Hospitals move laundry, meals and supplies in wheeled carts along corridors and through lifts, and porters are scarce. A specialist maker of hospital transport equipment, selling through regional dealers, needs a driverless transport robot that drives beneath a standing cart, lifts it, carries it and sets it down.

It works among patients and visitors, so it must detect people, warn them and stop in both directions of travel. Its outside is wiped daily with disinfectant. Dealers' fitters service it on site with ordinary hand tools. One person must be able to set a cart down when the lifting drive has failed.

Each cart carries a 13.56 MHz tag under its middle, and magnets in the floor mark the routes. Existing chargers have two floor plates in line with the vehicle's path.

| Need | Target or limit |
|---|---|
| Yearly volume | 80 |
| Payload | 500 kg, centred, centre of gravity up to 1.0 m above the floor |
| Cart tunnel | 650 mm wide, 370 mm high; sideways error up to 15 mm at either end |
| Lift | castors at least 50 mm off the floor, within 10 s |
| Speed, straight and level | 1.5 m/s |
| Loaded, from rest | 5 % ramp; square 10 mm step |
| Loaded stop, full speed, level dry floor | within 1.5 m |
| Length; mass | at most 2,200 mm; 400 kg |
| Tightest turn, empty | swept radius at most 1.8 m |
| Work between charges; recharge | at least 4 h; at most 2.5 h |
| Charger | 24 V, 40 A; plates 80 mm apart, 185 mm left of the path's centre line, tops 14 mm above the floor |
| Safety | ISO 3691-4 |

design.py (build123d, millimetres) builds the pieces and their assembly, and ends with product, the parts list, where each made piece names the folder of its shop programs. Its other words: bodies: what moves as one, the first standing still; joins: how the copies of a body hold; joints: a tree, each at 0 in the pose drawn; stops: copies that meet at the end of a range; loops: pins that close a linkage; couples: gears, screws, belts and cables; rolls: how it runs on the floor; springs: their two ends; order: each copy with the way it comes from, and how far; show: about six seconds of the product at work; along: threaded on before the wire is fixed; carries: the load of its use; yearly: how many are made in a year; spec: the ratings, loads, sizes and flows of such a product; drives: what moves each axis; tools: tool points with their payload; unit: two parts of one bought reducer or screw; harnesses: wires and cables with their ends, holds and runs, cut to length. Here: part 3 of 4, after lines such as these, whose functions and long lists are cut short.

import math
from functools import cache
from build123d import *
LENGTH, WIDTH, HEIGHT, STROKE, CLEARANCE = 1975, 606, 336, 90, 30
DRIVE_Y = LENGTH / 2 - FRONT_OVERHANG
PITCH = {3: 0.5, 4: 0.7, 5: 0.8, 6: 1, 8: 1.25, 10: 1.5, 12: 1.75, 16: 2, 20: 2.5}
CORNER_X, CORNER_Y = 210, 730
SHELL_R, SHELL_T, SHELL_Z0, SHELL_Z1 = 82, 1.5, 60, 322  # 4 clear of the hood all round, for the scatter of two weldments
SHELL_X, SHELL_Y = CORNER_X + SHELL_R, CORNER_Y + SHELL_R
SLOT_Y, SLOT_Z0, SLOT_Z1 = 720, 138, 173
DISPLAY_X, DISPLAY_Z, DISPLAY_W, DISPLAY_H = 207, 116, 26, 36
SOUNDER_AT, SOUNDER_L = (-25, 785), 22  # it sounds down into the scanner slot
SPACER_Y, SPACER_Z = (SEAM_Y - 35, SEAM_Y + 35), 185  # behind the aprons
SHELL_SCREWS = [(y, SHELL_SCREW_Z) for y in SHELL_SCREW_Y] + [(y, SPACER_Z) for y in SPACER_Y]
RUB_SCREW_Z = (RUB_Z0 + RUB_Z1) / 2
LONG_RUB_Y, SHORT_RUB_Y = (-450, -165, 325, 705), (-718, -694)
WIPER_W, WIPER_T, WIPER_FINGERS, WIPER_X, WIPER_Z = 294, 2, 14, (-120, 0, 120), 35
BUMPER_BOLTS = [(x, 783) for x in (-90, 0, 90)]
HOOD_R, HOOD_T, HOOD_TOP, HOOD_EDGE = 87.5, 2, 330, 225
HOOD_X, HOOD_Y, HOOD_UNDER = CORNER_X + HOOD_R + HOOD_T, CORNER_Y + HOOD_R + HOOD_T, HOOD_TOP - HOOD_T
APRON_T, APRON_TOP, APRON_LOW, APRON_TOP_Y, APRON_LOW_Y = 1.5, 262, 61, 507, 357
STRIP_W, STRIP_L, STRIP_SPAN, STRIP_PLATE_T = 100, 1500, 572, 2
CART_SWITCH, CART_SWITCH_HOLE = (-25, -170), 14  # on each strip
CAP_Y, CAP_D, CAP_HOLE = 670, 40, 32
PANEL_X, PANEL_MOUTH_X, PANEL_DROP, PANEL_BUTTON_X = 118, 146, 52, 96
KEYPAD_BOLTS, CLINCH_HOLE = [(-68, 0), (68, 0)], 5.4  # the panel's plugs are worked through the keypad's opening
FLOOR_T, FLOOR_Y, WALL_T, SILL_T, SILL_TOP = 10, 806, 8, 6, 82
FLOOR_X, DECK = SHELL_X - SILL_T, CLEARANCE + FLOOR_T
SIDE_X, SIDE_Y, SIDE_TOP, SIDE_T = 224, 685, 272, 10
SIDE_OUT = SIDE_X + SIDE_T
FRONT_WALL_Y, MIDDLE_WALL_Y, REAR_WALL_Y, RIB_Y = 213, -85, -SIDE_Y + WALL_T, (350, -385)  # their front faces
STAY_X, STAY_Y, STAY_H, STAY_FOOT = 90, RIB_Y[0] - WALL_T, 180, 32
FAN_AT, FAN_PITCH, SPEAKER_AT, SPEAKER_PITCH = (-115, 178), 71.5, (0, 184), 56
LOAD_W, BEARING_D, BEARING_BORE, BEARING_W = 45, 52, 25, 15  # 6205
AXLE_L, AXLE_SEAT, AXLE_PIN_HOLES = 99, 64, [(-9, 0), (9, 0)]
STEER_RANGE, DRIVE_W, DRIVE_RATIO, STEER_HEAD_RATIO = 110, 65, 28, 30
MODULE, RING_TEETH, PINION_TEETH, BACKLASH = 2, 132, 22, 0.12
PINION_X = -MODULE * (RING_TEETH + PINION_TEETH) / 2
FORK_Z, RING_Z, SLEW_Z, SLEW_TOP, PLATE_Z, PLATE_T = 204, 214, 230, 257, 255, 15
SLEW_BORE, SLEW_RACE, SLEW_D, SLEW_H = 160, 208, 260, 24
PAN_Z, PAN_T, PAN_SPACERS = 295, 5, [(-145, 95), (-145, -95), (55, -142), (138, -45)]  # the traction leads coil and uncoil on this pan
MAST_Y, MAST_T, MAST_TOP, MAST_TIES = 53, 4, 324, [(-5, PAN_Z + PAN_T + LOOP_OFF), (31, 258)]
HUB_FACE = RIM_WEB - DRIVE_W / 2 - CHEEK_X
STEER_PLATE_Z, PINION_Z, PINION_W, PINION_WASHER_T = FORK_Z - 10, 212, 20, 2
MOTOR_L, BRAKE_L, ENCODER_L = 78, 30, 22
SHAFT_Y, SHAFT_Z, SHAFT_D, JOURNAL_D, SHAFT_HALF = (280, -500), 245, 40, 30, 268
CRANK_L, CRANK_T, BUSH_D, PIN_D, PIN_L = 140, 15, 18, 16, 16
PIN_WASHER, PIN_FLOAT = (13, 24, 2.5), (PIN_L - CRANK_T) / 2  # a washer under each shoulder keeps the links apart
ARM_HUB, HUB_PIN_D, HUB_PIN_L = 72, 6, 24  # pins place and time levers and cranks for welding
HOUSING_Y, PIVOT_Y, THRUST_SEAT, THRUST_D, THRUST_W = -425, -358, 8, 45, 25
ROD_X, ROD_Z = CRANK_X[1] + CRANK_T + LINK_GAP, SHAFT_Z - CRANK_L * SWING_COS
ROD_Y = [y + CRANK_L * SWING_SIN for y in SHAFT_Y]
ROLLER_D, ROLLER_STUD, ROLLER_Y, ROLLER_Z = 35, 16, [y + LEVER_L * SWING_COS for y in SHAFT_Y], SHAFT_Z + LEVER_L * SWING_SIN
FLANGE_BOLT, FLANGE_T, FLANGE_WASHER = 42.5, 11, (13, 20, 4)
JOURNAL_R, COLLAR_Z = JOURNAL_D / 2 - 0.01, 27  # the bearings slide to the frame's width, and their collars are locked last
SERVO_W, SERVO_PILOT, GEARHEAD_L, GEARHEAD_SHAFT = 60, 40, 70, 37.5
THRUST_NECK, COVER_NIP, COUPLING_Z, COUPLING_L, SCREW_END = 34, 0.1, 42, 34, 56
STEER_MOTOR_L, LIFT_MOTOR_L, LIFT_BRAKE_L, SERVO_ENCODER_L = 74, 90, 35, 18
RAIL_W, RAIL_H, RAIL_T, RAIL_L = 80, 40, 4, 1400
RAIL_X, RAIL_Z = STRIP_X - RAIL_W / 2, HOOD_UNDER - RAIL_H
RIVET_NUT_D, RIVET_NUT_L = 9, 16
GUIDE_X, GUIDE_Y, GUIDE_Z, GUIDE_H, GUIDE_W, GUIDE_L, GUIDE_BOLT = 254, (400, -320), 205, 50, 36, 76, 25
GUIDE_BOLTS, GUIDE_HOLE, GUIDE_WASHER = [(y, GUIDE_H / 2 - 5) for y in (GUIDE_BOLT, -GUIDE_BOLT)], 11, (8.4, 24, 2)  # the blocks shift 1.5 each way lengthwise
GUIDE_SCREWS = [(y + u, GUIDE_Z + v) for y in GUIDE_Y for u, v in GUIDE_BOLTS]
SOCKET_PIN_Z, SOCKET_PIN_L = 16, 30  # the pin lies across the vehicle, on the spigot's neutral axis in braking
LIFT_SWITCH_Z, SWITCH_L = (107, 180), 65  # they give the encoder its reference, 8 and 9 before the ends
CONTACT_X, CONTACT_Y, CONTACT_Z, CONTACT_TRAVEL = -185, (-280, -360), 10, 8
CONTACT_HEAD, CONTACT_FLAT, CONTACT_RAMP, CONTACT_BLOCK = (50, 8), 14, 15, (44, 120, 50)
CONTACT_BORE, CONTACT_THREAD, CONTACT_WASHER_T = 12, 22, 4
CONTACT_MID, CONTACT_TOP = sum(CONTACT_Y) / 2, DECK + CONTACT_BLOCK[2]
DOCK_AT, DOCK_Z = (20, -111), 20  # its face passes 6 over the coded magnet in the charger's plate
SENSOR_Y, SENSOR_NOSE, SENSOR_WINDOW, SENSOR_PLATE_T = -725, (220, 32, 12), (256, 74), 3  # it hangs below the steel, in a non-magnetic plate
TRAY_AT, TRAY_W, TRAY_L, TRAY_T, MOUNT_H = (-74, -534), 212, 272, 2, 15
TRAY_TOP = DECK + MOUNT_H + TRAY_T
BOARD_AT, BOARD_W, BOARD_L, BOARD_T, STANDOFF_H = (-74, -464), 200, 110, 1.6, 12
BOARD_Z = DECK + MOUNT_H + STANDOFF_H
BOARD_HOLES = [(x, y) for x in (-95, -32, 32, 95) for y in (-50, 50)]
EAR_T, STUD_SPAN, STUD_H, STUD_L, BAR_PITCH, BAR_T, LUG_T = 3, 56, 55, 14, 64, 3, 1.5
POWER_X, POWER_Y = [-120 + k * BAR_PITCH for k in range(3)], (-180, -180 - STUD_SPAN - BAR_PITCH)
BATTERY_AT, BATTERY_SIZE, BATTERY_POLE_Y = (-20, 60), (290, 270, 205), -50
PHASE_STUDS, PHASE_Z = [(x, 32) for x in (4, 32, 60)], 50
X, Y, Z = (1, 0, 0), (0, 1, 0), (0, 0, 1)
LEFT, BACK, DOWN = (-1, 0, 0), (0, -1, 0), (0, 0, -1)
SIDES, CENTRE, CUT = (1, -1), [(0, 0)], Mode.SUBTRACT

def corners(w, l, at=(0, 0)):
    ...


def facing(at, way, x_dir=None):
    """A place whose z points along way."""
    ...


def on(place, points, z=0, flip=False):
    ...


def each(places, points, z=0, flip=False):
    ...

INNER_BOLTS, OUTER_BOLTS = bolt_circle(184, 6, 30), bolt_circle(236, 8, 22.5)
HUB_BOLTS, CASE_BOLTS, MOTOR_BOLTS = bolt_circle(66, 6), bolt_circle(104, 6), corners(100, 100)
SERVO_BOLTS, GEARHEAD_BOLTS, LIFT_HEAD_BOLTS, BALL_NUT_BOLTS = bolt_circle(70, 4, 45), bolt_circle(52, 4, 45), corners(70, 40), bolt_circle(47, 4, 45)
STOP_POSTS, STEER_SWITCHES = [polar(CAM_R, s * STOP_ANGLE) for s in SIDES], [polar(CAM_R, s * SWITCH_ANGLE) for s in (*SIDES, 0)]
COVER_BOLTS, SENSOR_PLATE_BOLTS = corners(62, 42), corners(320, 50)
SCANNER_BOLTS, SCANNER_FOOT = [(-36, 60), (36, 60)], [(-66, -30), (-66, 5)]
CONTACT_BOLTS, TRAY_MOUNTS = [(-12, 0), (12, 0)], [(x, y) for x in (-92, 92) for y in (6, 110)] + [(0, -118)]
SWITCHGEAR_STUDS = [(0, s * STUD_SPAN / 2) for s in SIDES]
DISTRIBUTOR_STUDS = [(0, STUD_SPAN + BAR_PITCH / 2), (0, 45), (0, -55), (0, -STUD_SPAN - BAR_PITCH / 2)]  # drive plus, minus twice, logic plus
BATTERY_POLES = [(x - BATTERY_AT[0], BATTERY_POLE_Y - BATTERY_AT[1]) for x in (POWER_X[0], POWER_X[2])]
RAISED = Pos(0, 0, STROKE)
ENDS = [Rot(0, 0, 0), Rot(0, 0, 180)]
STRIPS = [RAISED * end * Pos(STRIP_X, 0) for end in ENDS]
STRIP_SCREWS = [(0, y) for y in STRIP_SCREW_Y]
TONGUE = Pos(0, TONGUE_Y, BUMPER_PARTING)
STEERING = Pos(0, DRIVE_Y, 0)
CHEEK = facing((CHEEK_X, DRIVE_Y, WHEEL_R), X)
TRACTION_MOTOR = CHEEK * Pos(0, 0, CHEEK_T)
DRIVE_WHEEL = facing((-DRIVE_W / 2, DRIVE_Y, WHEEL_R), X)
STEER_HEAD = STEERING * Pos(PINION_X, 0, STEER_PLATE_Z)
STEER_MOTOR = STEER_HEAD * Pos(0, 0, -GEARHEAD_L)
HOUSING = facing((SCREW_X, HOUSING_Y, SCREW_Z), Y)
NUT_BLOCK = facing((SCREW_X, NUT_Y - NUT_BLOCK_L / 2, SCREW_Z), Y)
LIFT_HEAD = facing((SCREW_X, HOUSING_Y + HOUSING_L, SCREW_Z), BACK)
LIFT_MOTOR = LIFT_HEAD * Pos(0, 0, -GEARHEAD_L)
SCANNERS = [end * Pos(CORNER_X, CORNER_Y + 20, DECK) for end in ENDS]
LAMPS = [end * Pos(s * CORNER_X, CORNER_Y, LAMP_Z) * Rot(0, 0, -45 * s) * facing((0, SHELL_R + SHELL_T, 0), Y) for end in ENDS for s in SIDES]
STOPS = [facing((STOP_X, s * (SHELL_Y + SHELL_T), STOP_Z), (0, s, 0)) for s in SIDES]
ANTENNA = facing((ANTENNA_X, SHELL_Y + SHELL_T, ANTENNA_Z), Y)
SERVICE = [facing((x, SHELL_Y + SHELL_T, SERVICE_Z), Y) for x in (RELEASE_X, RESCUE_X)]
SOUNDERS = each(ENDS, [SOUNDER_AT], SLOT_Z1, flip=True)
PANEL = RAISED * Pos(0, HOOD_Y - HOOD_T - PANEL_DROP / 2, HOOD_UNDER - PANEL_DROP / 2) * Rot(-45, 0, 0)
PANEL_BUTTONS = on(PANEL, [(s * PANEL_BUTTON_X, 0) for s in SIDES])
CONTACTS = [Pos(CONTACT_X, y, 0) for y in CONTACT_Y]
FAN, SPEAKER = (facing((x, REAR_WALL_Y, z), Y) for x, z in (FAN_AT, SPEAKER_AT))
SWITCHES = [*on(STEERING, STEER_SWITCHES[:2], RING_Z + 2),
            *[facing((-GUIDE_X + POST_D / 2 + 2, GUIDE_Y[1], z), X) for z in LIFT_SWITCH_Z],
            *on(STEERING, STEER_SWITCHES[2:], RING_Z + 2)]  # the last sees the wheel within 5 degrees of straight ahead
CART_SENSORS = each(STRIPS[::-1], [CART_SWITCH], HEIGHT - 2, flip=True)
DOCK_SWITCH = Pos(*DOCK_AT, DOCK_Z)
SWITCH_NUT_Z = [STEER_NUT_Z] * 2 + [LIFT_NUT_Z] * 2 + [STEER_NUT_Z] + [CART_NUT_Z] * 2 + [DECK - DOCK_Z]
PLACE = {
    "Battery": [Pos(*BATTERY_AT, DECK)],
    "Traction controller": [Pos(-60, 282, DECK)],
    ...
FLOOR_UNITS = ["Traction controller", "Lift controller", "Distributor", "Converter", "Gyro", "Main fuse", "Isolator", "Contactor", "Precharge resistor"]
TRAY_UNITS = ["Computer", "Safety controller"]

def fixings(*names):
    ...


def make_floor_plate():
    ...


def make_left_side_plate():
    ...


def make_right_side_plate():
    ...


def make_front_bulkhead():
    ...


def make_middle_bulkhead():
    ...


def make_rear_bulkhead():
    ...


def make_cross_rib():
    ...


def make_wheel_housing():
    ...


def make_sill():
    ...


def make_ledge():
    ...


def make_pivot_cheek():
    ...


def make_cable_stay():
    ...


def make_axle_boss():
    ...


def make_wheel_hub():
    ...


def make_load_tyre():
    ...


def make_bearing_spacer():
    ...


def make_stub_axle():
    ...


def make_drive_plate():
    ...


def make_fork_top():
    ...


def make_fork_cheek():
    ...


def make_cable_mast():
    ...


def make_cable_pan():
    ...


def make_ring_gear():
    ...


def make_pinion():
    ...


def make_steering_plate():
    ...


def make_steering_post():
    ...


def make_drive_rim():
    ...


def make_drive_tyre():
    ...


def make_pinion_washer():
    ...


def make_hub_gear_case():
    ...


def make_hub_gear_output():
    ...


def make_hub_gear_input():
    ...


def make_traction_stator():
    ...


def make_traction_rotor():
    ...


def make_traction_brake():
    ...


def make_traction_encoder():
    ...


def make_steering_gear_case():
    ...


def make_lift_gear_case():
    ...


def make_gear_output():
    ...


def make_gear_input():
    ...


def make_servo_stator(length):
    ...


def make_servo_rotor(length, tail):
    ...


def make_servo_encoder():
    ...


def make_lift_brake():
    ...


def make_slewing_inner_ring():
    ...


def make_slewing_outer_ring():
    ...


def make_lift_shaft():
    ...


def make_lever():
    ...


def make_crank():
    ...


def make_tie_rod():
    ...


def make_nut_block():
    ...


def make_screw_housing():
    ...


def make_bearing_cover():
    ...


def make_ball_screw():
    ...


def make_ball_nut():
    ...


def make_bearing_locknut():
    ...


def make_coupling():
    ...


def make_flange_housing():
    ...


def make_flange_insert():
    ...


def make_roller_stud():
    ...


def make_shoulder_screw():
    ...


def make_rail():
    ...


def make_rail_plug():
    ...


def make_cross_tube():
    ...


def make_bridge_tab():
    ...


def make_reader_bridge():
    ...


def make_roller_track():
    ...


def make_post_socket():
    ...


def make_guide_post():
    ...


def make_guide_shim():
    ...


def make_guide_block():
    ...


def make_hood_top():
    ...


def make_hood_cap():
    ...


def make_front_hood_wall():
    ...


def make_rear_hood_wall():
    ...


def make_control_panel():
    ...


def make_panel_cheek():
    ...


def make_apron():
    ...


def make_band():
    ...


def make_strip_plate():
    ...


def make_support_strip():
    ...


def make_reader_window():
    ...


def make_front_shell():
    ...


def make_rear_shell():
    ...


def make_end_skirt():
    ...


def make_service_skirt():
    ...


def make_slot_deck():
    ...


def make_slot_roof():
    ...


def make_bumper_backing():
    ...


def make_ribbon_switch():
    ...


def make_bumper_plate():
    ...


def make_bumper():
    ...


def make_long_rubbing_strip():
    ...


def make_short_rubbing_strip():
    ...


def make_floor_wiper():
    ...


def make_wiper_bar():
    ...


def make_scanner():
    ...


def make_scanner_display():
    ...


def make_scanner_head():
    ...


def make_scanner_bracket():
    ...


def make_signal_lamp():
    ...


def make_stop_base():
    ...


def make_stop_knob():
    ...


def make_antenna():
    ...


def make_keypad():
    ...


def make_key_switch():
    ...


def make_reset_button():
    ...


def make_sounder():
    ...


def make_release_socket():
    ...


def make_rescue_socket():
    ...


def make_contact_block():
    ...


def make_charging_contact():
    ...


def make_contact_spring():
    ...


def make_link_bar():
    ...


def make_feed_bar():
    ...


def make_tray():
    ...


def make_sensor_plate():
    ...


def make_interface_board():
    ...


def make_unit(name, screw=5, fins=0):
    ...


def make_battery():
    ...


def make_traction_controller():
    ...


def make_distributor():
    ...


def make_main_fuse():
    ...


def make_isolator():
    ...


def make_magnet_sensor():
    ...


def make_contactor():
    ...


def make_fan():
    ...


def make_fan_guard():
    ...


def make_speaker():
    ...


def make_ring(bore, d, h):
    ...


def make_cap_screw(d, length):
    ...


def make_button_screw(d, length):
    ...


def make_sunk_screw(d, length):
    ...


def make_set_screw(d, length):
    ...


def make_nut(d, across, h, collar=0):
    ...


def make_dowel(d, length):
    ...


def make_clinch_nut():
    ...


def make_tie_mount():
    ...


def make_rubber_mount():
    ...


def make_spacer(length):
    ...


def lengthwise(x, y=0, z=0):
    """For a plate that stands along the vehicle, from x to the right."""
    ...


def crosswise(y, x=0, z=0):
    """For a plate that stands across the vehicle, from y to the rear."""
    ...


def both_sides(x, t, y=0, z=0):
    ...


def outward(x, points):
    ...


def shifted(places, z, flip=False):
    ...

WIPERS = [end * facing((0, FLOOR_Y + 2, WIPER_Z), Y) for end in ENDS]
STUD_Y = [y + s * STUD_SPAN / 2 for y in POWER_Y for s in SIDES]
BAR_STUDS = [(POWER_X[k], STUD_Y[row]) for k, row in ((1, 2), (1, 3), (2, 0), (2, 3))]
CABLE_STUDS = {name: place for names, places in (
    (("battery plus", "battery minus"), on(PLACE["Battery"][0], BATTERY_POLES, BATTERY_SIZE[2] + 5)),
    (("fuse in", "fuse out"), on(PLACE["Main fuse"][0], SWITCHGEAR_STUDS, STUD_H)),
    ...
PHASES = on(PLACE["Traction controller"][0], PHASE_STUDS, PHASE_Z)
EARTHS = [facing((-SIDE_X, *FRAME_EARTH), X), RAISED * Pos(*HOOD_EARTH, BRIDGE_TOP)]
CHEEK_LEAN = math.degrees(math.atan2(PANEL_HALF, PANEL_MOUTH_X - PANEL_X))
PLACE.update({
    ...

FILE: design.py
    "Guide washer": outward(GUIDE_X + GUIDE_W / 2, GUIDE_SCREWS),
    "Guide screw": outward(GUIDE_X + GUIDE_W / 2 + GUIDE_WASHER[2], GUIDE_SCREWS),
    "Panel cheek": [PANEL * end * Pos(PANEL_X, 0, 0) * Rot(0, -CHEEK_LEAN, 0) for end in ENDS],

    "Apron": both_sides(HOOD_X, APRON_T, 0, STROKE),
    "Band": outward(HOOD_X + APRON_T, [(0, (HOOD_EDGE + APRON_TOP) / 2 + STROKE)]),
    "Strip plate": shifted(STRIPS, HOOD_TOP),
    "Support strip": shifted(STRIPS, HOOD_TOP + STRIP_PLATE_T),
    "Rivet nut": each(STRIPS, STRIP_SCREWS, HOOD_UNDER - RIVET_NUT_L),
    "Hood screw": each(STRIPS, STRIP_SCREWS, HOOD_TOP + STRIP_PLATE_T),
    "Keypad nut": on(PANEL, KEYPAD_BOLTS, -HOOD_T, True),
    "Keypad screw": on(PANEL, KEYPAD_BOLTS, 4),
    "Button nut": shifted(STOPS, -SHELL_T, True) + shifted(PANEL_BUTTONS, -HOOD_T, True) + shifted(SERVICE + SOUNDERS, -SHELL_T, True),
    "Sounder": SOUNDERS,
    "Slot deck": ENDS,
    "Slot roof": shifted(ENDS, SLOT_Z1),
    "Signal lamp": LAMPS,
    "Lamp nut": shifted(LAMPS, math.sqrt(SHELL_R ** 2 - 11 ** 2) - SHELL_R - SHELL_T, True) + shifted([ANTENNA], -SHELL_T, True),
    "Stop base": STOPS,
    "Stop knob": STOPS,
    "Shell spacer": outward(SIDE_OUT, [(y, SPACER_Z) for y in SPACER_Y]),
    "Shell screw": outward(SHELL_X + SHELL_T, SHELL_SCREWS),
    "Bumper": [end * TONGUE for end in ENDS],
    "Bumper plate": [end * TONGUE for end in ENDS],
    "Bumper backing": [end * TONGUE for end in ENDS],
    "Ribbon switch": [end * TONGUE for end in ENDS],
    "Bumper screw": each(ENDS, BUMPER_BOLTS, CLEARANCE, True),
    "Long rubbing strip": outward(SHELL_X, [(0, RUB_SCREW_Z)]),
    "Short rubbing strip": outward(SHELL_X, [(0, RUB_SCREW_Z)]),
    "Strip screw": outward(WIDTH / 2, [(y, RUB_SCREW_Z) for y in LONG_RUB_Y + SHORT_RUB_Y]),
    "Floor wiper": [end * Pos(0, FLOOR_Y, WIPER_Z) for end in ENDS],
    "Wiper bar": WIPERS,
    "Wiper screw": each(WIPERS, [(x, 0) for x in WIPER_X], 2),
    "Scanner": SCANNERS,
    "Scanner head": SCANNERS,
    "Scanner display": [p * facing((DISPLAY_X - CORNER_X, 53, DISPLAY_Z - DECK), Y) for p in SCANNERS],
    "Scanner bracket": SCANNERS,
    "Scanner screw": [p * facing((x, -56, z), BACK) for p in SCANNERS for x, z in SCANNER_BOLTS],
    "Bracket screw": each(SCANNERS, SCANNER_FOOT, 3),
    "Proximity switch": SWITCHES,
    "Cart sensor": CART_SENSORS,
    "Dock switch": [DOCK_SWITCH],
    "Switch nut": [p * Pos(0, 0, z) for p, z in zip([*SWITCHES, *CART_SENSORS, DOCK_SWITCH], SWITCH_NUT_Z)],
    "Sensor screw": fixings("Magnet sensor"),
    "Sensor plate screw": each(PLACE["Magnet sensor"], SENSOR_PLATE_BOLTS, -SENSOR_PLATE_T, True),
    "Charging contact": shifted(CONTACTS, CONTACT_Z),
    "Contact spring": shifted(CONTACTS, CONTACT_Z + CONTACT_HEAD[1]),
    "Contact washer": shifted(CONTACTS, CONTACT_TOP),
    "Contact nut": shifted(CONTACTS, CONTACT_TOP + CONTACT_WASHER_T),
    "Block screw": on(Pos(CONTACT_X, CONTACT_MID), CONTACT_BOLTS, CONTACT_TOP),
    "Link bar": [Pos(POWER_X[k], STUD_Y[row], DECK + STUD_H) * Rot(0, 0, turn) for k, row, turn in ((1, 2, 90), (1, 0, 0))],
    "Bar nut": on(Pos(0, 0, DECK), BAR_STUDS, STUD_H + BAR_T),
    "Terminal nut": shifted(CABLE_STUDS.values(), LUG_T),
    "Phase nut": shifted(PHASES, LUG_T),
    "Earth screw": shifted(EARTHS, 1),
    "Unit screw": fixings(*FLOOR_UNITS),
    "Wall screw": fixings("Steering controller"),
    "Reader screw": fixings("Tag reader"),
    "Battery screw": fixings("Battery"),
    "Rubber mount": on(Pos(*TRAY_AT), TRAY_MOUNTS, DECK),
    "Mount screw": on(Pos(*TRAY_AT), TRAY_MOUNTS, TRAY_TOP),
    "Clinch nut": shifted(fixings(*TRAY_UNITS), -EAR_T - TRAY_T, True),
    "Tray screw": fixings(*TRAY_UNITS),
    "Standoff": on(Pos(*BOARD_AT), BOARD_HOLES, DECK + MOUNT_H),
    "Board screw": on(Pos(*BOARD_AT), BOARD_HOLES, BOARD_Z + BOARD_T),
    "Fan screw": on(FAN, corners(FAN_PITCH, FAN_PITCH), 27),
    "Speaker screw": on(SPEAKER, corners(SPEAKER_PITCH, SPEAKER_PITCH), EAR_T),
})


def placed(name, piece):
    return [place * piece for place in PLACE[name]]


if __name__ == "__main__":
    assembly = Compound(children=[
        Pos(0, 0, CLEARANCE) * make_floor_plate(),  # Floor plate-1
        lengthwise(SIDE_X) * make_right_side_plate(),  # Right side plate-1
        lengthwise(-SIDE_OUT) * make_left_side_plate(),  # Left side plate-1
        crosswise(FRONT_WALL_Y) * make_front_bulkhead(),  # Front bulkhead-1
        crosswise(MIDDLE_WALL_Y) * make_middle_bulkhead(),  # Middle bulkhead-1
        crosswise(REAR_WALL_Y) * make_rear_bulkhead(),  # Rear bulkhead-1
        *placed("Cross rib", make_cross_rib()),  # Cross rib
        STEERING * Pos(0, 0, DECK) * make_wheel_housing(),  # Wheel housing-1
        *placed("Sill", make_sill()),  # Sill
        *placed("Ledge", make_ledge()),  # Ledge
        *placed("Pivot cheek", make_pivot_cheek()),  # Pivot cheek
        crosswise(STAY_Y, STAY_X, DECK) * make_cable_stay(),  # Cable stay-1
        *placed("Axle boss", make_axle_boss()),  # Axle boss
        *placed("Wheel hub", make_wheel_hub()),  # Wheel hub
        *placed("Load tyre", make_load_tyre()),  # Load tyre
        *placed("Bearing spacer", make_bearing_spacer()),  # Bearing spacer
        *placed("Stub axle", make_stub_axle()),  # Stub axle
        *placed("Wheel bearing outer", make_ring(33.7, BEARING_D, BEARING_W)),  # Wheel bearing outer
        *placed("Wheel bearing inner", make_ring(BEARING_BORE, 33.6, BEARING_W)),  # Wheel bearing inner
        *placed("Axle washer", make_ring(21, 37, 3)),  # Axle washer
        *placed("Axle nut", make_nut(20, 30, 18, 6)),  # Axle nut
        STEERING * Pos(0, 0, PLATE_Z) * make_drive_plate(),  # Drive plate-1
        STEERING * Pos(0, 0, SLEW_Z) * make_slewing_outer_ring(),  # Slewing outer ring-1
        STEERING * Pos(0, 0, SLEW_Z) * make_slewing_inner_ring(),  # Slewing inner ring-1
        STEERING * Pos(0, 0, RING_Z) * make_ring_gear(),  # Ring gear-1
        STEERING * Pos(0, 0, FORK_Z) * make_fork_top(),  # Fork top-1
        CHEEK * make_fork_cheek(),  # Fork cheek-1
        crosswise(DRIVE_Y + MAST_Y + MAST_T) * make_cable_mast(),  # Cable mast-1
        STEERING * Pos(0, 0, PAN_Z) * make_cable_pan(),  # Cable pan-1
        *placed("Pan spacer", make_spacer(PAN_Z - PLATE_Z - PLATE_T)),  # Pan spacer
        *placed("Pan screw", make_sunk_screw(5, 12)),  # Pan screw
        CHEEK * make_hub_gear_case(),  # Hub gear case-1
        CHEEK * make_hub_gear_output(),  # Hub gear output-1
        CHEEK * make_hub_gear_input(),  # Hub gear input-1
        DRIVE_WHEEL * make_drive_rim(),  # Drive rim-1
        DRIVE_WHEEL * make_drive_tyre(),  # Drive tyre-1
        TRACTION_MOTOR * make_traction_stator(),  # Traction stator-1
        TRACTION_MOTOR * make_traction_rotor(),  # Traction rotor-1
        TRACTION_MOTOR * Pos(0, 0, MOTOR_L) * make_traction_brake(),  # Traction brake-1
        TRACTION_MOTOR * Pos(0, 0, MOTOR_L + BRAKE_L) * make_traction_encoder(),  # Traction encoder-1
        STEER_HEAD * make_steering_plate(),  # Steering plate-1
        STEER_HEAD * make_steering_gear_case(),  # Steering gear case-1
        STEER_HEAD * Rot(0, 0, 180 / PINION_TEETH) * make_gear_output(),  # Steering gear output-1
        STEER_HEAD * make_gear_input(),  # Steering gear input-1
        STEER_MOTOR * make_servo_stator(STEER_MOTOR_L),  # Steering stator-1
        STEER_MOTOR * make_servo_rotor(STEER_MOTOR_L, 10),  # Steering rotor-1
        STEER_MOTOR * facing((0, 0, -STEER_MOTOR_L), DOWN) * make_servo_encoder(),  # Steering encoder-1
        STEERING * Pos(PINION_X, 0, PINION_Z) * Rot(0, 0, 180 / PINION_TEETH) * make_pinion(),  # Pinion-1
        STEERING * Pos(PINION_X, 0, PINION_Z + PINION_W) * make_pinion_washer(),  # Pinion washer-1
        STEERING * Pos(PINION_X, 0, PINION_Z + PINION_W + PINION_WASHER_T) * make_cap_screw(5, 12),  # Pinion screw-1
        *placed("Steering post", make_steering_post()),  # Steering post
        *placed("Plate dowel", make_dowel(8, 30)),  # Plate dowel
        *placed("Plate screw", make_cap_screw(10, 30)),  # Plate screw
        *placed("Slewing screw", make_cap_screw(8, 30)),  # Slewing screw
        *placed("Fork screw", make_cap_screw(8, 45)),  # Fork screw
        *placed("Post screw", make_cap_screw(8, 25)),  # Post screw
        *placed("Hanger screw", make_cap_screw(8, 20)),  # Hanger screw
        *placed("Gearhead screw", make_cap_screw(5, 20)),  # Gearhead screw
        *placed("Servo screw", make_cap_screw(5, 16)),  # Servo screw
        *placed("Case screw", make_sunk_screw(8, 25)),  # Case screw
        *placed("Motor screw", make_cap_screw(8, 20)),  # Motor screw
        *placed("Wheel screw", make_cap_screw(8, 20)),  # Wheel screw
        *placed("Lift shaft", make_lift_shaft()),  # Lift shaft
        *placed("Lever", make_lever()),  # Lever
        *placed("Crank", make_crank()),  # Crank
        *placed("Hub pin", make_dowel(HUB_PIN_D + 0.04, HUB_PIN_L)),  # Hub pin
        *placed("Flange housing", make_flange_housing()),  # Flange housing
        *placed("Flange insert", make_flange_insert()),  # Flange insert
        *placed("Collar screw", make_set_screw(5, 6)),  # Collar screw
        *placed("Flange washer", make_ring(*FLANGE_WASHER)),  # Flange washer
        *placed("Flange screw", make_cap_screw(12, 25)),  # Flange screw
        *placed("Roller stud", make_roller_stud()),  # Roller stud
        *placed("Roller", make_ring(20.06, ROLLER_D, 18)),  # Roller
        *placed("Roller washer", make_ring(17, 30, 3)),  # Roller washer
        *placed("Roller nut", make_nut(16, 24, 8)),  # Roller nut
        *placed("Pin washer", make_ring(*PIN_WASHER)),  # Pin washer
        *placed("Shoulder screw", make_shoulder_screw()),  # Shoulder screw
        *placed("Bush", make_ring(PIN_D + 0.04, BUSH_D + 0.04, CRANK_T)),  # Bush
        lengthwise(ROD_X, ROD_Y[1], ROD_Z) * make_tie_rod(),  # Tie rod-1
        NUT_BLOCK * make_nut_block(),  # Nut block-1
        NUT_BLOCK * make_ball_nut(),  # Ball nut-1
        *placed("Ball nut screw", make_cap_screw(6, 20)),  # Ball nut screw
        HOUSING * make_screw_housing(),  # Screw housing-1
        HOUSING * facing((0, 0, THRUST_SEAT), DOWN) * make_bearing_cover(),  # Bearing cover-1
        *placed("Cover screw", make_sunk_screw(6, 20)),  # Cover screw
        HOUSING * make_ball_screw(),  # Ball screw-1
        HOUSING * Pos(0, 0, THRUST_SEAT) * make_ring(28.1, THRUST_D, THRUST_W),  # Thrust bearing outer-1
        HOUSING * Pos(0, 0, THRUST_SEAT) * make_ring(15, 28, THRUST_W),  # Thrust bearing inner-1
        HOUSING * Pos(0, 0, THRUST_SEAT + THRUST_W) * make_bearing_locknut(),  # Bearing locknut-1
        HOUSING * make_coupling(),  # Coupling-1
        LIFT_HEAD * make_lift_gear_case(),  # Lift gear case-1
        LIFT_HEAD * make_gear_output(),  # Lift gear output-1
        LIFT_HEAD * make_gear_input(),  # Lift gear input-1
        LIFT_MOTOR * make_servo_stator(LIFT_MOTOR_L),  # Lift stator-1
        LIFT_MOTOR * make_servo_rotor(LIFT_MOTOR_L, LIFT_BRAKE_L + 10),  # Lift rotor-1
        LIFT_MOTOR * facing((0, 0, -LIFT_MOTOR_L), DOWN) * make_lift_brake(),  # Lift brake-1
        LIFT_MOTOR * facing((0, 0, -LIFT_MOTOR_L - LIFT_BRAKE_L), DOWN) * make_servo_encoder(),  # Lift encoder-1
        *placed("Rail", make_rail()),  # Rail
        *placed("Rail plug", make_rail_plug()),  # Rail plug
        *placed("Cross tube", make_cross_tube()),  # Cross tube
        *placed("Roller track", make_roller_track()),  # Roller track
        *placed("Tie mount", make_tie_mount()),  # Tie mount
        *placed("Post socket", make_post_socket()),  # Post socket
        *placed("Socket pin", make_dowel(HUB_PIN_D + 0.04, SOCKET_PIN_L)),  # Socket pin
        *placed("Guide post", make_guide_post()),  # Guide post
        *placed("Guide shim", make_guide_shim()),  # Guide shim
        *placed("Stop pin", make_dowel(8, 40)),  # Stop pin
        *placed("Guide block", make_guide_block()),  # Guide block
        *placed("Guide washer", make_ring(*GUIDE_WASHER)),  # Guide washer
        *placed("Guide screw", make_cap_screw(8, 50)),  # Guide screw
        *placed("Bridge tab", make_bridge_tab()),  # Bridge tab
        *placed("Bridge screw", make_button_screw(5, 10)),  # Bridge screw
        RAISED * Pos(0, 0, RAIL_Z) * make_reader_bridge(),  # Reader bridge-1
        RAISED * Pos(0, 0, HOOD_UNDER) * make_hood_top(),  # Hood top-1
        RAISED * ENDS[0] * make_front_hood_wall(),  # Front hood wall-1
        RAISED * ENDS[1] * make_rear_hood_wall(),  # Rear hood wall-1
        RAISED * Pos(0, 0, HOOD_UNDER) * make_reader_window(),  # Reader window-1
        RAISED * Pos(0, CAP_Y, HOOD_TOP) * make_hood_cap(),  # Hood cap-1
        PANEL * make_control_panel(),  # Control panel-1
        PANEL * make_keypad(),  # Keypad-1
        PANEL_BUTTONS[0] * make_key_switch(),  # Key switch-1
        PANEL_BUTTONS[1] * make_reset_button(),  # Reset button-1
        *placed("Panel cheek", make_panel_cheek()),  # Panel cheek
        *placed("Apron", make_apron()),  # Apron
        *placed("Band", make_band()),  # Band
        *placed("Strip plate", make_strip_plate()),  # Strip plate
        *placed("Support strip", make_support_strip()),  # Support strip
        *placed("Rivet nut", make_ring(6, RIVET_NUT_D + 0.04, RIVET_NUT_L)),  # Rivet nut
        *placed("Hood screw", make_button_screw(6, 20)),  # Hood screw
        *placed("Keypad nut", make_clinch_nut()),  # Keypad nut
        *placed("Keypad screw", make_button_screw(4, 10)),  # Keypad screw
        *placed("Button nut", make_ring(22, 29, 6)),  # Button nut
        ENDS[0] * make_front_shell(),  # Front shell-1
        ENDS[1] * make_rear_shell(),  # Rear shell-1
        ANTENNA * make_antenna(),  # Antenna-1
        ENDS[0] * make_service_skirt(),  # Service skirt-1
        ENDS[1] * make_end_skirt(),  # End skirt-1
        SERVICE[0] * make_release_socket(),  # Release socket-1
        SERVICE[1] * make_rescue_socket(),  # Rescue socket-1
        *placed("Sounder", make_sounder()),  # Sounder
        *placed("Slot deck", make_slot_deck()),  # Slot deck
        *placed("Slot roof", make_slot_roof()),  # Slot roof
        *placed("Signal lamp", make_signal_lamp()),  # Signal lamp
        *placed("Lamp nut", make_ring(16, 22, 5)),  # Lamp nut
        *placed("Stop base", make_stop_base()),  # Stop base
        *placed("Stop knob", make_stop_knob()),  # Stop knob
        *placed("Shell spacer", make_spacer(SHELL_X - SIDE_OUT)),  # Shell spacer
        *placed("Shell screw", make_button_screw(5, 8)),  # Shell screw
        *placed("Bumper", make_bumper()),  # Bumper
        *placed("Bumper plate", make_bumper_plate()),  # Bumper plate
        *placed("Bumper backing", make_bumper_backing()),  # Bumper backing
        *placed("Ribbon switch", make_ribbon_switch()),  # Ribbon switch
        *placed("Bumper screw", make_sunk_screw(6, 16)),  # Bumper screw
        *placed("Long rubbing strip", make_long_rubbing_strip()),  # Long rubbing strip
        *placed("Short rubbing strip", make_short_rubbing_strip()),  # Short rubbing strip
        *placed("Strip screw", make_sunk_screw(5, 16)),  # Strip screw
        *placed("Floor wiper", make_floor_wiper()),  # Floor wiper
        *placed("Wiper bar", make_wiper_bar()),  # Wiper bar
        *placed("Wiper screw", make_button_screw(4, 12)),  # Wiper screw
        *placed("Scanner", make_scanner()),  # Scanner
        *placed("Scanner head", make_scanner_head()),  # Scanner head
        *placed("Scanner display", make_scanner_display()),  # Scanner display
        *placed("Scanner bracket", make_scanner_bracket()),  # Scanner bracket
        *placed("Scanner screw", make_button_screw(5, 10)),  # Scanner screw
        *placed("Bracket screw", make_cap_screw(5, 12)),  # Bracket screw
        *placed("Proximity switch", make_dowel(12, SWITCH_L)),  # Proximity switch
        *placed("Cart sensor", make_dowel(12, SWITCH_L)),  # Cart sensor
        *placed("Switch nut", make_nut(12, 18, 6)),  # Switch nut
        Pos(CONTACT_X, CONTACT_MID, DECK) * make_contact_block(),  # Contact block-1
        *placed("Charging contact", make_charging_contact()),  # Charging contact
        *placed("Contact spring", make_contact_spring()),  # Contact spring
        *placed("Contact washer", make_ring(8.4, 21, CONTACT_WASHER_T)),  # Contact washer
        *placed("Contact nut", make_nut(8, 13, 6.8)),  # Contact nut
        *placed("Block screw", make_cap_screw(5, 60)),  # Block screw
        *placed("Battery", make_battery()),  # Battery
        *placed("Main fuse", make_main_fuse()),  # Main fuse
        *placed("Isolator", make_isolator()),  # Isolator
        *placed("Contactor", make_contactor()),  # Contactor
        *placed("Precharge resistor", make_unit("Precharge resistor")),  # Precharge resistor
        *placed("Distributor", make_distributor()),  # Distributor
        *placed("Traction controller", make_traction_controller()),  # Traction controller
        *placed("Steering controller", make_unit("Steering controller", fins=8)),  # Steering controller
        *placed("Lift controller", make_unit("Lift controller", fins=8)),  # Lift controller
        *placed("Converter", make_unit("Converter")),  # Converter
        *placed("Computer", make_unit("Computer", 4, 8)),  # Computer
        *placed("Safety controller", make_unit("Safety controller", 4)),  # Safety controller
        *placed("Gyro", make_unit("Gyro")),  # Gyro
        *placed("Magnet sensor", make_magnet_sensor()),  # Magnet sensor
        Pos(0, SENSOR_Y, CLEARANCE) * make_sensor_plate(),  # Sensor plate-1
        *placed("Sensor screw", make_button_screw(5, 6)),  # Sensor screw
        *placed("Sensor plate screw", make_button_screw(5, 10)),  # Sensor plate screw
        *placed("Tag reader", make_unit("Tag reader")),  # Tag reader
        *placed("Dock switch", make_dowel(12, SWITCH_L)),  # Dock switch
        *placed("Link bar", make_link_bar()),  # Link bar
        Pos(POWER_X[0], STUD_Y[3], DECK + STUD_H) * make_feed_bar(),  # Feed bar-1
        Pos(*TRAY_AT, DECK + MOUNT_H) * make_tray(),  # Tray-1
        Pos(*BOARD_AT, BOARD_Z) * make_interface_board(),  # Interface board-1
        FAN * make_fan(),  # Fan-1
        FAN * Pos(0, 0, 25) * make_fan_guard(),  # Fan guard-1
        SPEAKER * make_speaker(),  # Speaker-1
        *placed("Bar nut", make_nut(8, 13, 6.8, 2.4)),  # Bar nut
        *placed("Terminal nut", make_nut(8, 13, 6.8, 2.4)),  # Terminal nut
        *placed("Phase nut", make_nut(6, 10, 5.2, 1.8)),  # Phase nut
        *placed("Earth screw", make_button_screw(5, 8)),  # Earth screw
        *placed("Unit screw", make_cap_screw(5, 12)),  # Unit screw
        *placed("Wall screw", make_cap_screw(5, 10)),  # Wall screw
        *placed("Reader screw", make_button_screw(5, 8)),  # Reader screw
        *placed("Battery screw", make_cap_screw(8, 12)),  # Battery screw
        *placed("Rubber mount", make_rubber_mount()),  # Rubber mount
        *placed("Mount screw", make_button_screw(5, 8)),  # Mount screw
        *placed("Clinch nut", make_clinch_nut()),  # Clinch nut
        *placed("Tray screw", make_cap_screw(4, 8)),  # Tray screw
        *placed("Standoff", make_ring(3, 4.2, STANDOFF_H)),  # Standoff
        *placed("Board screw", make_button_screw(3, 8)),  # Board screw
        *placed("Fan screw", make_cap_screw(4, 35)),  # Fan screw
        *placed("Speaker screw", make_cap_screw(4, 10)),  # Speaker screw
    ])


def every(*names):
    return [f"{name}-{k + 1}" for name in names for k in range(len(PLACE.get(name, [0])))]


def some(name, *numbers):
    return [f"{name}-{k}" for k in numbers]


def made(material, finish, *names, **more):
    return {name: {"folder": name.lower().replace(" ", "_"), "material": material, "finish": finish, **more} for name in names}


def standard(size, *names):
    """Screws that show outside are stainless."""
    return {name: {"bought": size, **({"finish": "stainless steel"} if name.split()[0] in ("Shell", "Hood", "Strip", "Wiper", "Bumper", "Keypad", "Sensor") else {})} for name in names}


def bought(what, finish, material, grams, threads=None):
    """A bought unit: grams and threads for each of its parts."""
    return {name: {"bought": what, "finish": finish, "material": material, "grams": g, **({"threads": threads[name]} if name in (threads or {}) else {})} for name, g in grams.items()}


def thread(d, z0, z1, at=CENTRE, male=False, pitch=None):
    return [{"male": male, "d": d, "pitch": pitch or PITCH[d], "from": [u, v, z0], "to": [u, v, z1]} for u, v in at]


def stud_threads(d, z, at):
    return thread(d, z, z + STUD_L, at, male=True)


def spacer(name, length):
    return bought(f"hexagon spacer M5 x {length}, male and female", ZINC, "steel", {name: round(0.63 * length)}, {name: thread(5, 0, -7, male=True) + thread(5, length, length - 10)})


S235, S355, C45, STAINLESS = "mild steel S235", "structural steel S355", "steel C45", "stainless steel 304"
POWDER, ZINC, BRUSHED, BLACK = "#6d7276 paint", "zinc steel", "brushed stainless steel", "black plastic"
STOP_NAME, SCANNER_NAME = "emergency stop button 22 mm, two NC contacts, 24 V 2 A", "safety laser scanner 270 degrees, 24 V 6 W"
PIECES = {
    **made(S235, POWDER, "Floor plate", threads=thread(12, 0, FLOOR_T, [DOCK_AT], pitch=1)),
    **made(S235, POWDER, "Right side plate", "Front bulkhead", "Middle bulkhead", "Rear bulkhead", "Cross rib", "Sill", "Ledge",
           "Wheel housing", "Pivot cheek", "Cable stay", "Axle boss", "Cable mast", "Cross tube", "Bridge tab", "Reader bridge"),
    **made(S235, POWDER, "Left side plate", threads=thread(12, 0, SIDE_T, [(GUIDE_Y[1], z) for z in LIFT_SWITCH_Z], pitch=1)),
    **made(S235, POWDER, "Rail", threads=thread(12, -RAIL_H / 2, RAIL_T - RAIL_H / 2, [CART_SWITCH], pitch=1)),
    **made(S235, ZINC, "Drive plate", threads=thread(12, 0, PLATE_T, STEER_SWITCHES, pitch=1)),
    **made(S355, POWDER, "Fork top", "Fork cheek", "Roller track", "Post socket"),
    **made(S355, ZINC, "Lift shaft", "Lever", "Crank", "Tie rod", "Guide post"),
    **made(S235, ZINC, "Steering plate", "Steering post", "Bumper plate", "Bumper backing", "Bearing spacer", "Bearing cover"),
    **made(C45, "blackened steel", "Nut block", "Screw housing"),
    **made(C45, ZINC, "Drive rim"),
    **made(C45, ZINC, "Stub axle", threads=thread(20, -AXLE_L, -AXLE_SEAT - 5, male=True)),
    **made("alloy steel 42CrMo4", "blackened steel", "Ring gear", "Pinion"),
    **made("cast iron", ZINC, "Wheel hub"),
    **made("rubber", "#4a3322 rubber", "Load tyre", "Drive tyre"),  # cast polyurethane of 92 Shore A
    **made("rubber", "#c39a48 rubber", "Support strip"),  # polyurethane sheet
    **made(STAINLESS, BRUSHED, "Hood top", "Front hood wall", "Rear hood wall", "Control panel", "Panel cheek", "Apron", "Band", "Strip plate", "Front shell",
           "Rear shell", "Service skirt", "End skirt", "Slot deck", "Slot roof", "Wiper bar", "Sensor plate", "Scanner bracket", "Pinion washer", "Guide shim", "Contact spring"),
    **made("acetal (POM)", BLACK, "Long rubbing strip", "Short rubbing strip", "Contact block"),
    **made("acetal (POM)", "white plastic", "Guide block", "Cable pan"),
    **made("PC", "#25272b plastic", "Reader window"),
    **made("foam", "#1b1b1e rubber", "Bumper"),
    **made("rubber NBR", "black rubber", "Floor wiper"),
    **made("copper", "copper", "Charging contact", threads=thread(8, CONTACT_TOP - CONTACT_Z + CONTACT_THREAD, CONTACT_TOP - CONTACT_Z + 1.5, male=True)),
    **made("copper", "tin", "Link bar", "Feed bar"),
    **made("aluminium 5052-H32", "aluminium", "Tray"),
    **made("FR4", "green plastic", "Interface board"),
    **bought("four-point slewing ring bearing 160 x 260 x 27, sealed", "steel", "steel", {"Slewing outer ring": 3400, "Slewing inner ring": 2600},
             {"Slewing outer ring": thread(8, SLEW_TOP - SLEW_Z, SLEW_TOP - SLEW_Z - SLEW_H, OUTER_BOLTS), "Slewing inner ring": thread(8, 0, SLEW_H, INNER_BOLTS)}),

    **bought(f"two-stage planetary hub gearbox {DRIVE_RATIO}:1, 150 N m, peak 300 N m, wheel load 600 kg, sealed", "#3d4a57 paint", "steel", {"Hub gear case": 3400, "Hub gear output": 1000, "Hub gear input": 110},
             {"Hub gear case": thread(8, 0, -14, CASE_BOLTS), "Hub gear output": thread(8, HUB_FACE, -49.1, HUB_BOLTS)}),
    **bought("brushless motor 24 V 1000 W 4000 rpm 2.4 N m, peak 8.4 N m, with 4.5 N m spring brake and two-output safety encoder", "black paint", "steel",
             {"Traction stator": 3300, "Traction rotor": 1500, "Traction brake": 900, "Traction encoder": 120}),
    **bought("planetary gearbox size 60, 30:1, 30 N m", "steel", "steel", {"Steering gear case": 750, "Steering gear output": 270, "Steering gear input": 80},
             {"Steering gear case": thread(5, 0, -12, GEARHEAD_BOLTS) + thread(5, -GEARHEAD_L, 14 - GEARHEAD_L, SERVO_BOLTS), "Steering gear output": thread(5, GEARHEAD_SHAFT, GEARHEAD_SHAFT - 13)}),
    **bought("servo motor 24 V 200 W 3000 rpm 0.64 N m, with two-output multi-turn absolute safety encoder", "black paint", "steel", {"Steering stator": 650, "Steering rotor": 330, "Steering encoder": 70}),
    **bought("planetary gearbox size 60, 15:1, 30 N m", "steel", "steel", {"Lift gear case": 850, "Lift gear output": 270, "Lift gear input": 80},
             {"Lift gear case": thread(5, -GEARHEAD_L, 14 - GEARHEAD_L, SERVO_BOLTS)}),
    **bought("servo motor 24 V 250 W 3000 rpm 0.8 N m, with 1.3 N m spring brake and encoder", "black paint", "steel", {"Lift stator": 800, "Lift rotor": 430, "Lift brake": 400, "Lift encoder": 70}),
    **bought("ball screw 20 x 5 with flanged nut, machined end and hexagon socket", "steel", "steel", {"Ball screw": 450, "Ball nut": 380}, {"Ball screw": thread(15, COUPLING_Z, THRUST_SEAT + THRUST_W - 2, male=True, pitch=1)}),
    **bought("double-direction axial angular contact ball bearing ZKLN1545-2RS", "steel", "steel", {"Thrust bearing outer": 145, "Thrust bearing inner": 65}),
    **bought("self-locking bearing nut GUK M15x1", "steel", "steel", {"Bearing locknut": 10}, {"Bearing locknut": thread(15, 0, 6, pitch=1)}),
    **bought("keyed shaft coupling 30 x 34, bores 10 and 14, 20 N m", "steel", "steel", {"Coupling": 150}),
    **bought("flange bearing unit UFL006 in a cast stainless housing, 30 mm bore, sealed, with locking collar", "steel", "steel", {"Flange housing": 260, "Flange insert": 150},
             {"Flange insert": [{"male": False, "d": 5, "pitch": PITCH[5], "from": [22, 0, COLLAR_Z], "to": [JOURNAL_D / 2, 0, COLLAR_Z]}]}),
    **bought("stud track roller with eccentric collar KRE35-PP", "steel", "steel", {"Roller stud": 105, "Roller": 75}, {"Roller stud": thread(16, -32.5, -15.5, male=True, pitch=1.5)}),
    **bought("shoulder screw ISO 7379, 16 x 16, M12", "blackened steel", "steel", {"Shoulder screw": 76}, {"Shoulder screw": thread(12, 0, -18, male=True)}),
    **bought("grooved pin ISO 8740, 6 x 24", "steel", "steel", {"Hub pin": 5}),
    **bought("grooved pin ISO 8740, 6 x 30", "steel", "steel", {"Socket pin": 6.5}),
    **bought("PTFE-lined wrapped bush 16 x 18 x 15", "bronze", "bronze", {"Bush": 6}),
    **bought(SCANNER_NAME, "#d9b50f paint", "aluminium", {"Scanner": 950},
             {"Scanner": [{"male": False, "d": 5, "pitch": PITCH[5], "from": [x, -53, z], "to": [x, -43, z]} for x, z in SCANNER_BOLTS]}),
    **bought(SCANNER_NAME, "#15121f plastic", "PC", {"Scanner head": 250, "Scanner display": 12}),
    **bought(STOP_NAME, "#f0c010 plastic", "PA6", {"Stop base": 35}, {"Stop base": thread(22, 0, -36, male=True, pitch=1.5)}),
    **bought(STOP_NAME, "#c0201a plastic", "PA6", {"Stop knob": 15}),
    **bought("LED signal lamp 24 V 1.5 W", "#c9a8ff plastic", "PC", {"Signal lamp": 12}, {"Signal lamp": thread(16, -1, -12, male=True, pitch=1)}),
    **bought("WLAN dome antenna, M16", BLACK, "ABS", {"Antenna": 25}, {"Antenna": thread(16, 0, -12, male=True, pitch=1)}),
    **bought("ring nut M16x1", BLACK, "PA6", {"Lamp nut": 1}, {"Lamp nut": thread(16, 0, 5, pitch=1)}),
    **bought("ring nut M22x1.5", BLACK, "PA6", {"Button nut": 2}, {"Button nut": thread(22, 0, 6, pitch=1.5)}),
    **bought("sealed keypad, 12 lit keys, RS-485, 24 V 1 W", "#33363b plastic", "PC", {"Keypad": 160}),
    **bought("key switch 22 mm, 24 V 2 A", "chrome", "zinc", {"Key switch": 60}, {"Key switch": thread(22, 0, -32, male=True, pitch=1.5)}),
    **bought("push button 22 mm, 24 V 2 A", "#1f4fa8 plastic", "PA6", {"Reset button": 22}, {"Reset button": thread(22, 0, -32, male=True, pitch=1.5)}),
    **bought("sealed four-pole panel socket 22 mm, 24 V 2 A", BLACK, "PA6", {"Release socket": 18}, {"Release socket": thread(22, 0, -28, male=True, pitch=1.5)}),
    **bought("sealed two-pole panel socket 22 mm, 24 V 10 A", BLACK, "PA6", {"Rescue socket": 18}, {"Rescue socket": thread(22, 0, -28, male=True, pitch=1.5)}),
    **bought("diffuse optical sensor M12x1 x 65, 1 to 100 mm, PNP, 24 V", "nickel", "brass", {"Cart sensor": 30}, {"Cart sensor": thread(12, 0, SWITCH_L, male=True, pitch=1)}),
    **bought("inductive proximity switch M12x1 x 65, 4 mm, PNP, 24 V", "nickel", "brass", {"Proximity switch": 30}, {"Proximity switch": thread(12, 0, SWITCH_L, male=True, pitch=1)}),
    **spacer("Shell spacer", SHELL_X - SIDE_OUT), **spacer("Pan spacer", PAN_Z - PLATE_Z - PLATE_T),
    **bought("snap-in blanking cap for a 32 mm hole", BLACK, "LDPE", {"Hood cap": 4}),
    **bought("anti-vibration mount 16 x 15, M5 male and female", "black rubber", "rubber", {"Rubber mount": 9}, {"Rubber mount": thread(5, 0, -8, male=True) + thread(5, MOUNT_H, MOUNT_H - 8)}),
    **bought("adhesive cable tie mount 20 x 8", BLACK, "PA6", {"Tie mount": 0.5}),
    **bought("thick washer DIN 7349, 8.4 x 21 x 4", "brass", "brass", {"Contact washer": 10}),
    **bought("hardened washer for M12, {} x {} x {}".format(*FLANGE_WASHER), ZINC, "steel", {"Flange washer": 6}),
    **bought("large washer for M8, {} x {} x {}".format(*GUIDE_WASHER), ZINC, "steel", {"Guide washer": 6}),
    **bought("blind rivet nut M6, 9 x 16, knurled, flush head", ZINC, "steel", {"Rivet nut": 4}, {"Rivet nut": thread(6, 0, 9)}),
    **bought("self-clinching nut M4 for stainless sheet, precipitation-hardened, for a 5.4 hole", "stainless steel", "stainless steel A286", {"Keypad nut": 0.6}, {"Keypad nut": thread(4, 2, -0.9)}),
    **bought("finger guard for an 80 mm fan", BLACK, "PA6", {"Fan guard": 8}),
    **bought("ribbed plug for box tube 80 x 40 x 4", BLACK, "LDPE", {"Rail plug": 18}),
    **bought("sealed safety ribbon switch 30 x 5, with 8.2 kohm end resistor and M8 socket, 24 V 10 mA", "black rubber", "rubber EPDM", {"Ribbon switch": 120}),
    **bought("LiFePO4 battery 24 V 100 Ah, with management, protection and thermistors", "#27466f paint", "steel", {"Battery": 30000},
             {"Battery": stud_threads(8, BATTERY_SIZE[2] + 5, BATTERY_POLES)}),
    **bought("fuse 63 A in holder, 32 V", BLACK, "PA6", {"Main fuse": 180}, {"Main fuse": stud_threads(8, STUD_H, SWITCHGEAR_STUDS)}),
    **bought("battery isolator switch 24 V 150 A, with early-break auxiliary contact", "#b3261e plastic", "PA6", {"Isolator": 280}, {"Isolator": stud_threads(8, STUD_H, SWITCHGEAR_STUDS)}),
    **bought("DC contactor 100 A with mirror contact, coil 24 V 4 W", BLACK, "PA6", {"Contactor": 420}, {"Contactor": stud_threads(8, STUD_H, SWITCHGEAR_STUDS)}),
    **bought("fused distributor 24 V 100 A, branches 50 A, 15 A, 15 A and 7.5 A, second input of 10 A with blocking diode", "#3a3d42 plastic", "PA6", {"Distributor": 520}, {"Distributor": stud_threads(8, STUD_H, DISTRIBUTOR_STUDS)}),
    **bought("aluminium-housed resistor 10 ohm 50 W, with leads", "aluminium", "aluminium", {"Precharge resistor": 35}),
    **bought("buck-boost converter 24 V to 24 V 6 A, common minus, current limited, with output diode and remote on/off", "aluminium", "aluminium", {"Converter": 240}),
    **bought("servo controller 24 V 50 A, peak 150 A, CANopen, two-channel STO, logic supply input", "aluminium", "aluminium", {"Traction controller": 1100},
             {"Traction controller": stud_threads(6, PHASE_Z, PHASE_STUDS)}),
    **bought("steering servo controller 24 V 15 A, peak 40 A, CANopen, two-channel STO, logic supply input", "aluminium", "aluminium", {"Steering controller": 360}),
    **bought("lift servo controller 24 V 15 A, peak 40 A, CANopen, two-channel STO, logic supply input, dynamic braking when off", "aluminium", "aluminium", {"Lift controller": 360}),
    **bought("fanless vehicle computer with WLAN client, 24 V 15 W", "#2b2e33 paint", "aluminium", {"Computer": 650}),
    **bought("safety controller with two-axis speed and position monitor, two 8.2 kohm edge inputs, relay outputs and CANopen, 24 V 5 W", "#e3bd12 plastic", "PC", {"Safety controller": 380}),
    **bought("yaw rate gyro, CANopen, 24 V 1 W", "#d9772b plastic", "PC", {"Gyro": 60}),
    **bought("floor magnet sensor bar, CANopen, 24 V 2 W", BLACK, "PC", {"Magnet sensor": 400}),
    **bought("RFID reader 13.56 MHz, RS-485, 24 V 2 W", "#55585d plastic", "PC", {"Tag reader": 260}),
    **bought("coded magnetic safety switch M12x1 x 65, 10 mm, NO, 24 V 0.5 A", "nickel", "brass", {"Dock switch": 30}, {"Dock switch": thread(12, 0, SWITCH_L, male=True, pitch=1)}),
    **bought("fan 80 x 25, 24 V 2 W", BLACK, "PA6", {"Fan": 85}),
    **bought("loudspeaker 66 mm, 4 ohm 4 W", "black paint", "steel", {"Speaker": 120}),
    **bought("piezo sounder 22 mm, 85 dB at 1 m, 24 V 0.5 W", BLACK, "PA6", {"Sounder": 12}, {"Sounder": thread(22, 0, -SOUNDER_L, male=True, pitch=1.5)}),
    **standard("BEARING 6205", "Wheel bearing outer", "Wheel bearing inner"),
    **standard("ISO7089 M20", "Axle washer"), **standard("ISO7089 M16", "Roller washer"), **standard("ISO7089 M12", "Pin washer"),
    **standard("ISO7040 M20", "Axle nut"), **standard("ISO4035 M16x1.5", "Roller nut"), **standard("ISO4035 M12x1", "Switch nut"),
    **standard("ISO7040 M8", "Bar nut", "Terminal nut"), **standard("ISO7040 M6", "Phase nut"), **standard("ISO4026 M5x6", "Collar screw"),
    "Contact nut": {"bought": "ISO4032 M8", "finish": "brass", "material": "brass"},  # it carries the charging current
    **standard("ISO2338 8x30", "Plate dowel"), **standard("ISO2338 8x40", "Stop pin"),
    **standard("ISO4762 M10x30", "Plate screw"), **standard("ISO4762 M12x25", "Flange screw"),
    **standard("ISO4762 M8x50", "Guide screw"), **standard("ISO4762 M8x45", "Fork screw"), **standard("ISO4762 M8x30", "Slewing screw"), **standard("ISO4762 M8x25", "Post screw"),
    **standard("ISO4762 M8x20", "Hanger screw", "Motor screw", "Wheel screw"), **standard("ISO4762 M8x12", "Battery screw"), **standard("ISO4762 M6x20", "Ball nut screw"),
    **standard("ISO4762 M5x60", "Block screw"), **standard("ISO4762 M5x20", "Gearhead screw"), **standard("ISO4762 M5x16", "Servo screw"),
    **standard("ISO4762 M5x12", "Pinion screw", "Bracket screw", "Unit screw"), **standard("ISO4762 M5x10", "Wall screw"),
    **standard("ISO4762 M4x35", "Fan screw"), **standard("ISO4762 M4x10", "Speaker screw"), **standard("ISO4762 M4x8", "Tray screw"),
    **standard("ISO10642 M8x25", "Case screw"), **standard("ISO10642 M6x16", "Bumper screw"), **standard("ISO10642 M5x16", "Strip screw"),
    **standard("ISO10642 M6x20", "Cover screw"), **standard("ISO10642 M5x12", "Pan screw"),
    **standard("ISO7380 M6x20", "Hood screw"), **standard("ISO7380 M5x10", "Scanner screw", "Bridge screw", "Sensor plate screw"), **standard("ISO7380 M5x8", "Shell screw", "Earth screw", "Reader screw", "Mount screw"),
    **standard("ISO7380 M5x6", "Sensor screw"), **standard("ISO7380 M4x12", "Wiper screw"), **standard("ISO7380 M4x10", "Keypad screw"), **standard("ISO7380 M3x8", "Board screw"),
    **standard("CLINCH M4", "Clinch nut"), **standard("STANDOFF M3x12", "Standoff"),
}

SHAFTS, WHEELS = ("front shaft", "rear shaft"), ("right wheel", "left wheel")
SHAFT_ENDS = ("Lever", "Flange insert", "Collar screw", "Roller stud", "Roller washer", "Roller nut")
RAIL_MOUNTS, CROSS_MOUNTS, FLOOR_MOUNTS = some("Tie mount", 1, 2, 3, 4, 5), some("Tie mount", 6, 7, 8), some("Tie mount", 10, 11)
BODIES = {
    "frame": ["Floor plate-1"],
    "fork": every("Slewing inner ring", "Ring gear", "Fork top", "Fork cheek", "Cable mast", "Fork screw", "Hub gear case", "Case screw", "Traction stator",
                  "Traction brake", "Traction encoder", "Motor screw"),
    "drive wheel": every("Hub gear output", "Drive rim", "Drive tyre", "Wheel screw"),
    "traction rotor": every("Traction rotor", "Hub gear input"),
    "pinion": every("Steering gear output", "Pinion", "Pinion washer", "Pinion screw"),
    "steering rotor": every("Steering rotor", "Steering gear input"),
    **{wheel: [f"Wheel hub-{k}", f"Load tyre-{k}", *some("Wheel bearing outer", 2 * k - 1, 2 * k)] for k, wheel in enumerate(WHEELS, 1)},
    "hood": every("Rail", "Rail plug", "Rivet nut", "Bridge tab", "Bridge screw",
                  "Cross tube", "Roller track", "Post socket", "Socket pin", "Guide post", "Stop pin", "Reader bridge", "Tag reader", "Reader screw", "Hood top", "Front hood wall", "Rear hood wall",
                  "Hood cap", "Reader window", "Control panel", "Panel cheek", "Keypad", "Keypad nut", "Keypad screw", "Key switch", "Reset button", "Apron", "Band", "Strip plate", "Support strip", "Hood screw")
            + RAIL_MOUNTS + CROSS_MOUNTS + some("Button nut", 3, 4) + every("Cart sensor") + some("Switch nut", 6, 7) + ["Earth screw-2"],
    "front shaft": ["Lift shaft-1", "Crank-1", "Pin washer-5", "Shoulder screw-5", *every("Hub pin")[:3], *[c for name in SHAFT_ENDS for c in some(name, 1, 2)]],
    "rear shaft": ["Lift shaft-2", "Crank-2", "Crank-3", "Pin washer-6", "Shoulder screw-6", *every("Hub pin")[3:], *[c for name in (*SHAFT_ENDS, "Bush") for c in some(name, 3, 4)]],
    **{f"roller {k}": [f"Roller-{k}"] for k in (1, 2, 3, 4)},
    "tie rod": ["Tie rod-1", "Bush-5", "Bush-6"],
    "screw drive": every("Screw housing", "Bearing cover", "Cover screw", "Thrust bearing outer", "Lift gear case", "Lift stator", "Lift brake", "Lift encoder")
                   + some("Pin washer", 1, 2) + some("Shoulder screw", 1, 2) + some("Servo screw", *range(5, 13)),
    "ball nut": every("Nut block", "Ball nut", "Ball nut screw") + some("Pin washer", 3, 4) + some("Shoulder screw", 3, 4),
    "spindle": every("Ball screw", "Thrust bearing inner", "Bearing locknut", "Coupling", "Lift gear output"),
    "lift rotor": every("Lift rotor", "Lift gear input"),
    **{f"contact {k}": [f"Charging contact-{k}", f"Contact washer-{k}", f"Contact nut-{k}", f"Terminal nut-{k + 4}"] for k in (1, 2)},
}


def joined(kind, first, *others):
    return [[first, other, kind] for other in others]


def paired(kind, firsts, seconds):
    return [[a, b, kind] for a, b in zip(firsts, seconds)]


CROSS_MEMBERS = every("Front bulkhead", "Middle bulkhead", "Rear bulkhead", "Cross rib")
SIDE_PLATES, HOOD_WALLS, SHELLS = every("Right side plate", "Left side plate"), every("Front hood wall", "Rear hood wall"), every("Front shell", "Rear shell")
SKIRTS = every("Service skirt", "End skirt")
# Screws in tapped holes, shoulder screws and roller nuts take thread locker; earth screws bear on masked, bare steel.
JOINS = [
    # MAG fillet welds: frame, fork, bumper plates, lever shafts and carrier
    *joined("weld", "Floor plate-1", *SIDE_PLATES, *CROSS_MEMBERS, *every("Sill", "Wheel housing", "Pivot cheek", "Cable stay")),
    *[j for k, plate in enumerate(SIDE_PLATES, 1) for j in joined("weld", plate, *CROSS_MEMBERS, f"Ledge-{k}", f"Axle boss-{k}")],
    *joined("weld", "Cross rib-1", "Cable stay-1"), *joined("weld", "Cross rib-2", *every("Pivot cheek")),
    *joined("weld", "Fork cheek-1", "Fork top-1", "Cable mast-1"), *paired("weld", every("Bumper plate"), every("Bumper backing")),
    *joined("weld", "Lift shaft-1", "Crank-1", "Lever-1", "Lever-2"), *joined("weld", "Lift shaft-2", "Crank-2", "Crank-3", "Lever-3", "Lever-4"),
    *[j for k in (1, 2) for j in joined("weld", f"Rail-{k}", *every("Cross tube"), f"Bridge tab-{k}", *some("Roller track", k, k + 2), *some("Post socket", k, k + 2))],
    # TIG welds, ground flush and brushed: hood and shells
    *joined("weld", "Hood top-1", *HOOD_WALLS, *every("Control panel", "Panel cheek")), *joined("weld", *HOOD_WALLS),
    *joined("weld", "Control panel-1", HOOD_WALLS[0], *every("Panel cheek")),
    *paired("weld", SHELLS, SKIRTS), *paired("weld", SKIRTS, every("Slot deck")), *paired("weld", SHELLS, every("Slot roof")),
    # Spot welds for the aprons, plug welds for the bands
    *[j for wall in HOOD_WALLS for j in joined("weld", wall, *every("Apron"))], *paired("weld", every("Apron"), every("Band")),
    # The treads are cast onto their blasted and primed rims
    *paired("overmould", every("Load tyre", "Drive tyre"), every("Wheel hub", "Drive rim")),
    *paired("glue", every("Strip plate", "Hood top", "Bumper backing"), every("Support strip", "Reader window", "Ribbon switch")),
    *joined("snap", "Hood cap-1", "Hood top-1"),
    *joined("glue", "Rail-2", *RAIL_MOUNTS), *joined("glue", "Cross tube-2", *CROSS_MOUNTS), *joined("glue", "Safety controller-1", "Tie mount-9"),
    *joined("glue", "Floor plate-1", *FLOOR_MOUNTS),
    *paired("crimp", every("Rivet nut"), some("Rail", 1, 1, 1, 1, 2, 2, 2, 2)),
    *paired("overmould", every("Bumper"), every("Bumper plate")),
    *paired("press", every("Wheel bearing outer"), some("Wheel hub", 1, 1, 2, 2)),
    *paired("press", every("Hub pin"), ["Lever-1", "Lever-2", "Crank-1", "Lever-3", "Lever-4", "Crank-2", "Crank-3"]),
    *paired("press", every("Bush"), every("Pivot cheek") + some("Crank", 2, 3) + some("Tie rod", 1, 1)),
    *paired("press", every("Plate dowel", "Stop pin", "Socket pin", "Thrust bearing outer"), every("Ledge", "Guide post", "Post socket", "Screw housing")),
    *paired("press", every("Rail plug"), some("Rail", 1, 2, 2, 1)),
    *joined("press", "Tray-1", *every("Clinch nut", "Standoff")), *joined("press", "Control panel-1", *every("Keypad nut")),
]


def joint(name, kind, parent, moves, at, axis, span=None, **more):
    return {"name": name, "type": kind, "on": parent, "moves": moves, "at": list(at), "axis": axis, **({"range": span} if span else {}), **more}
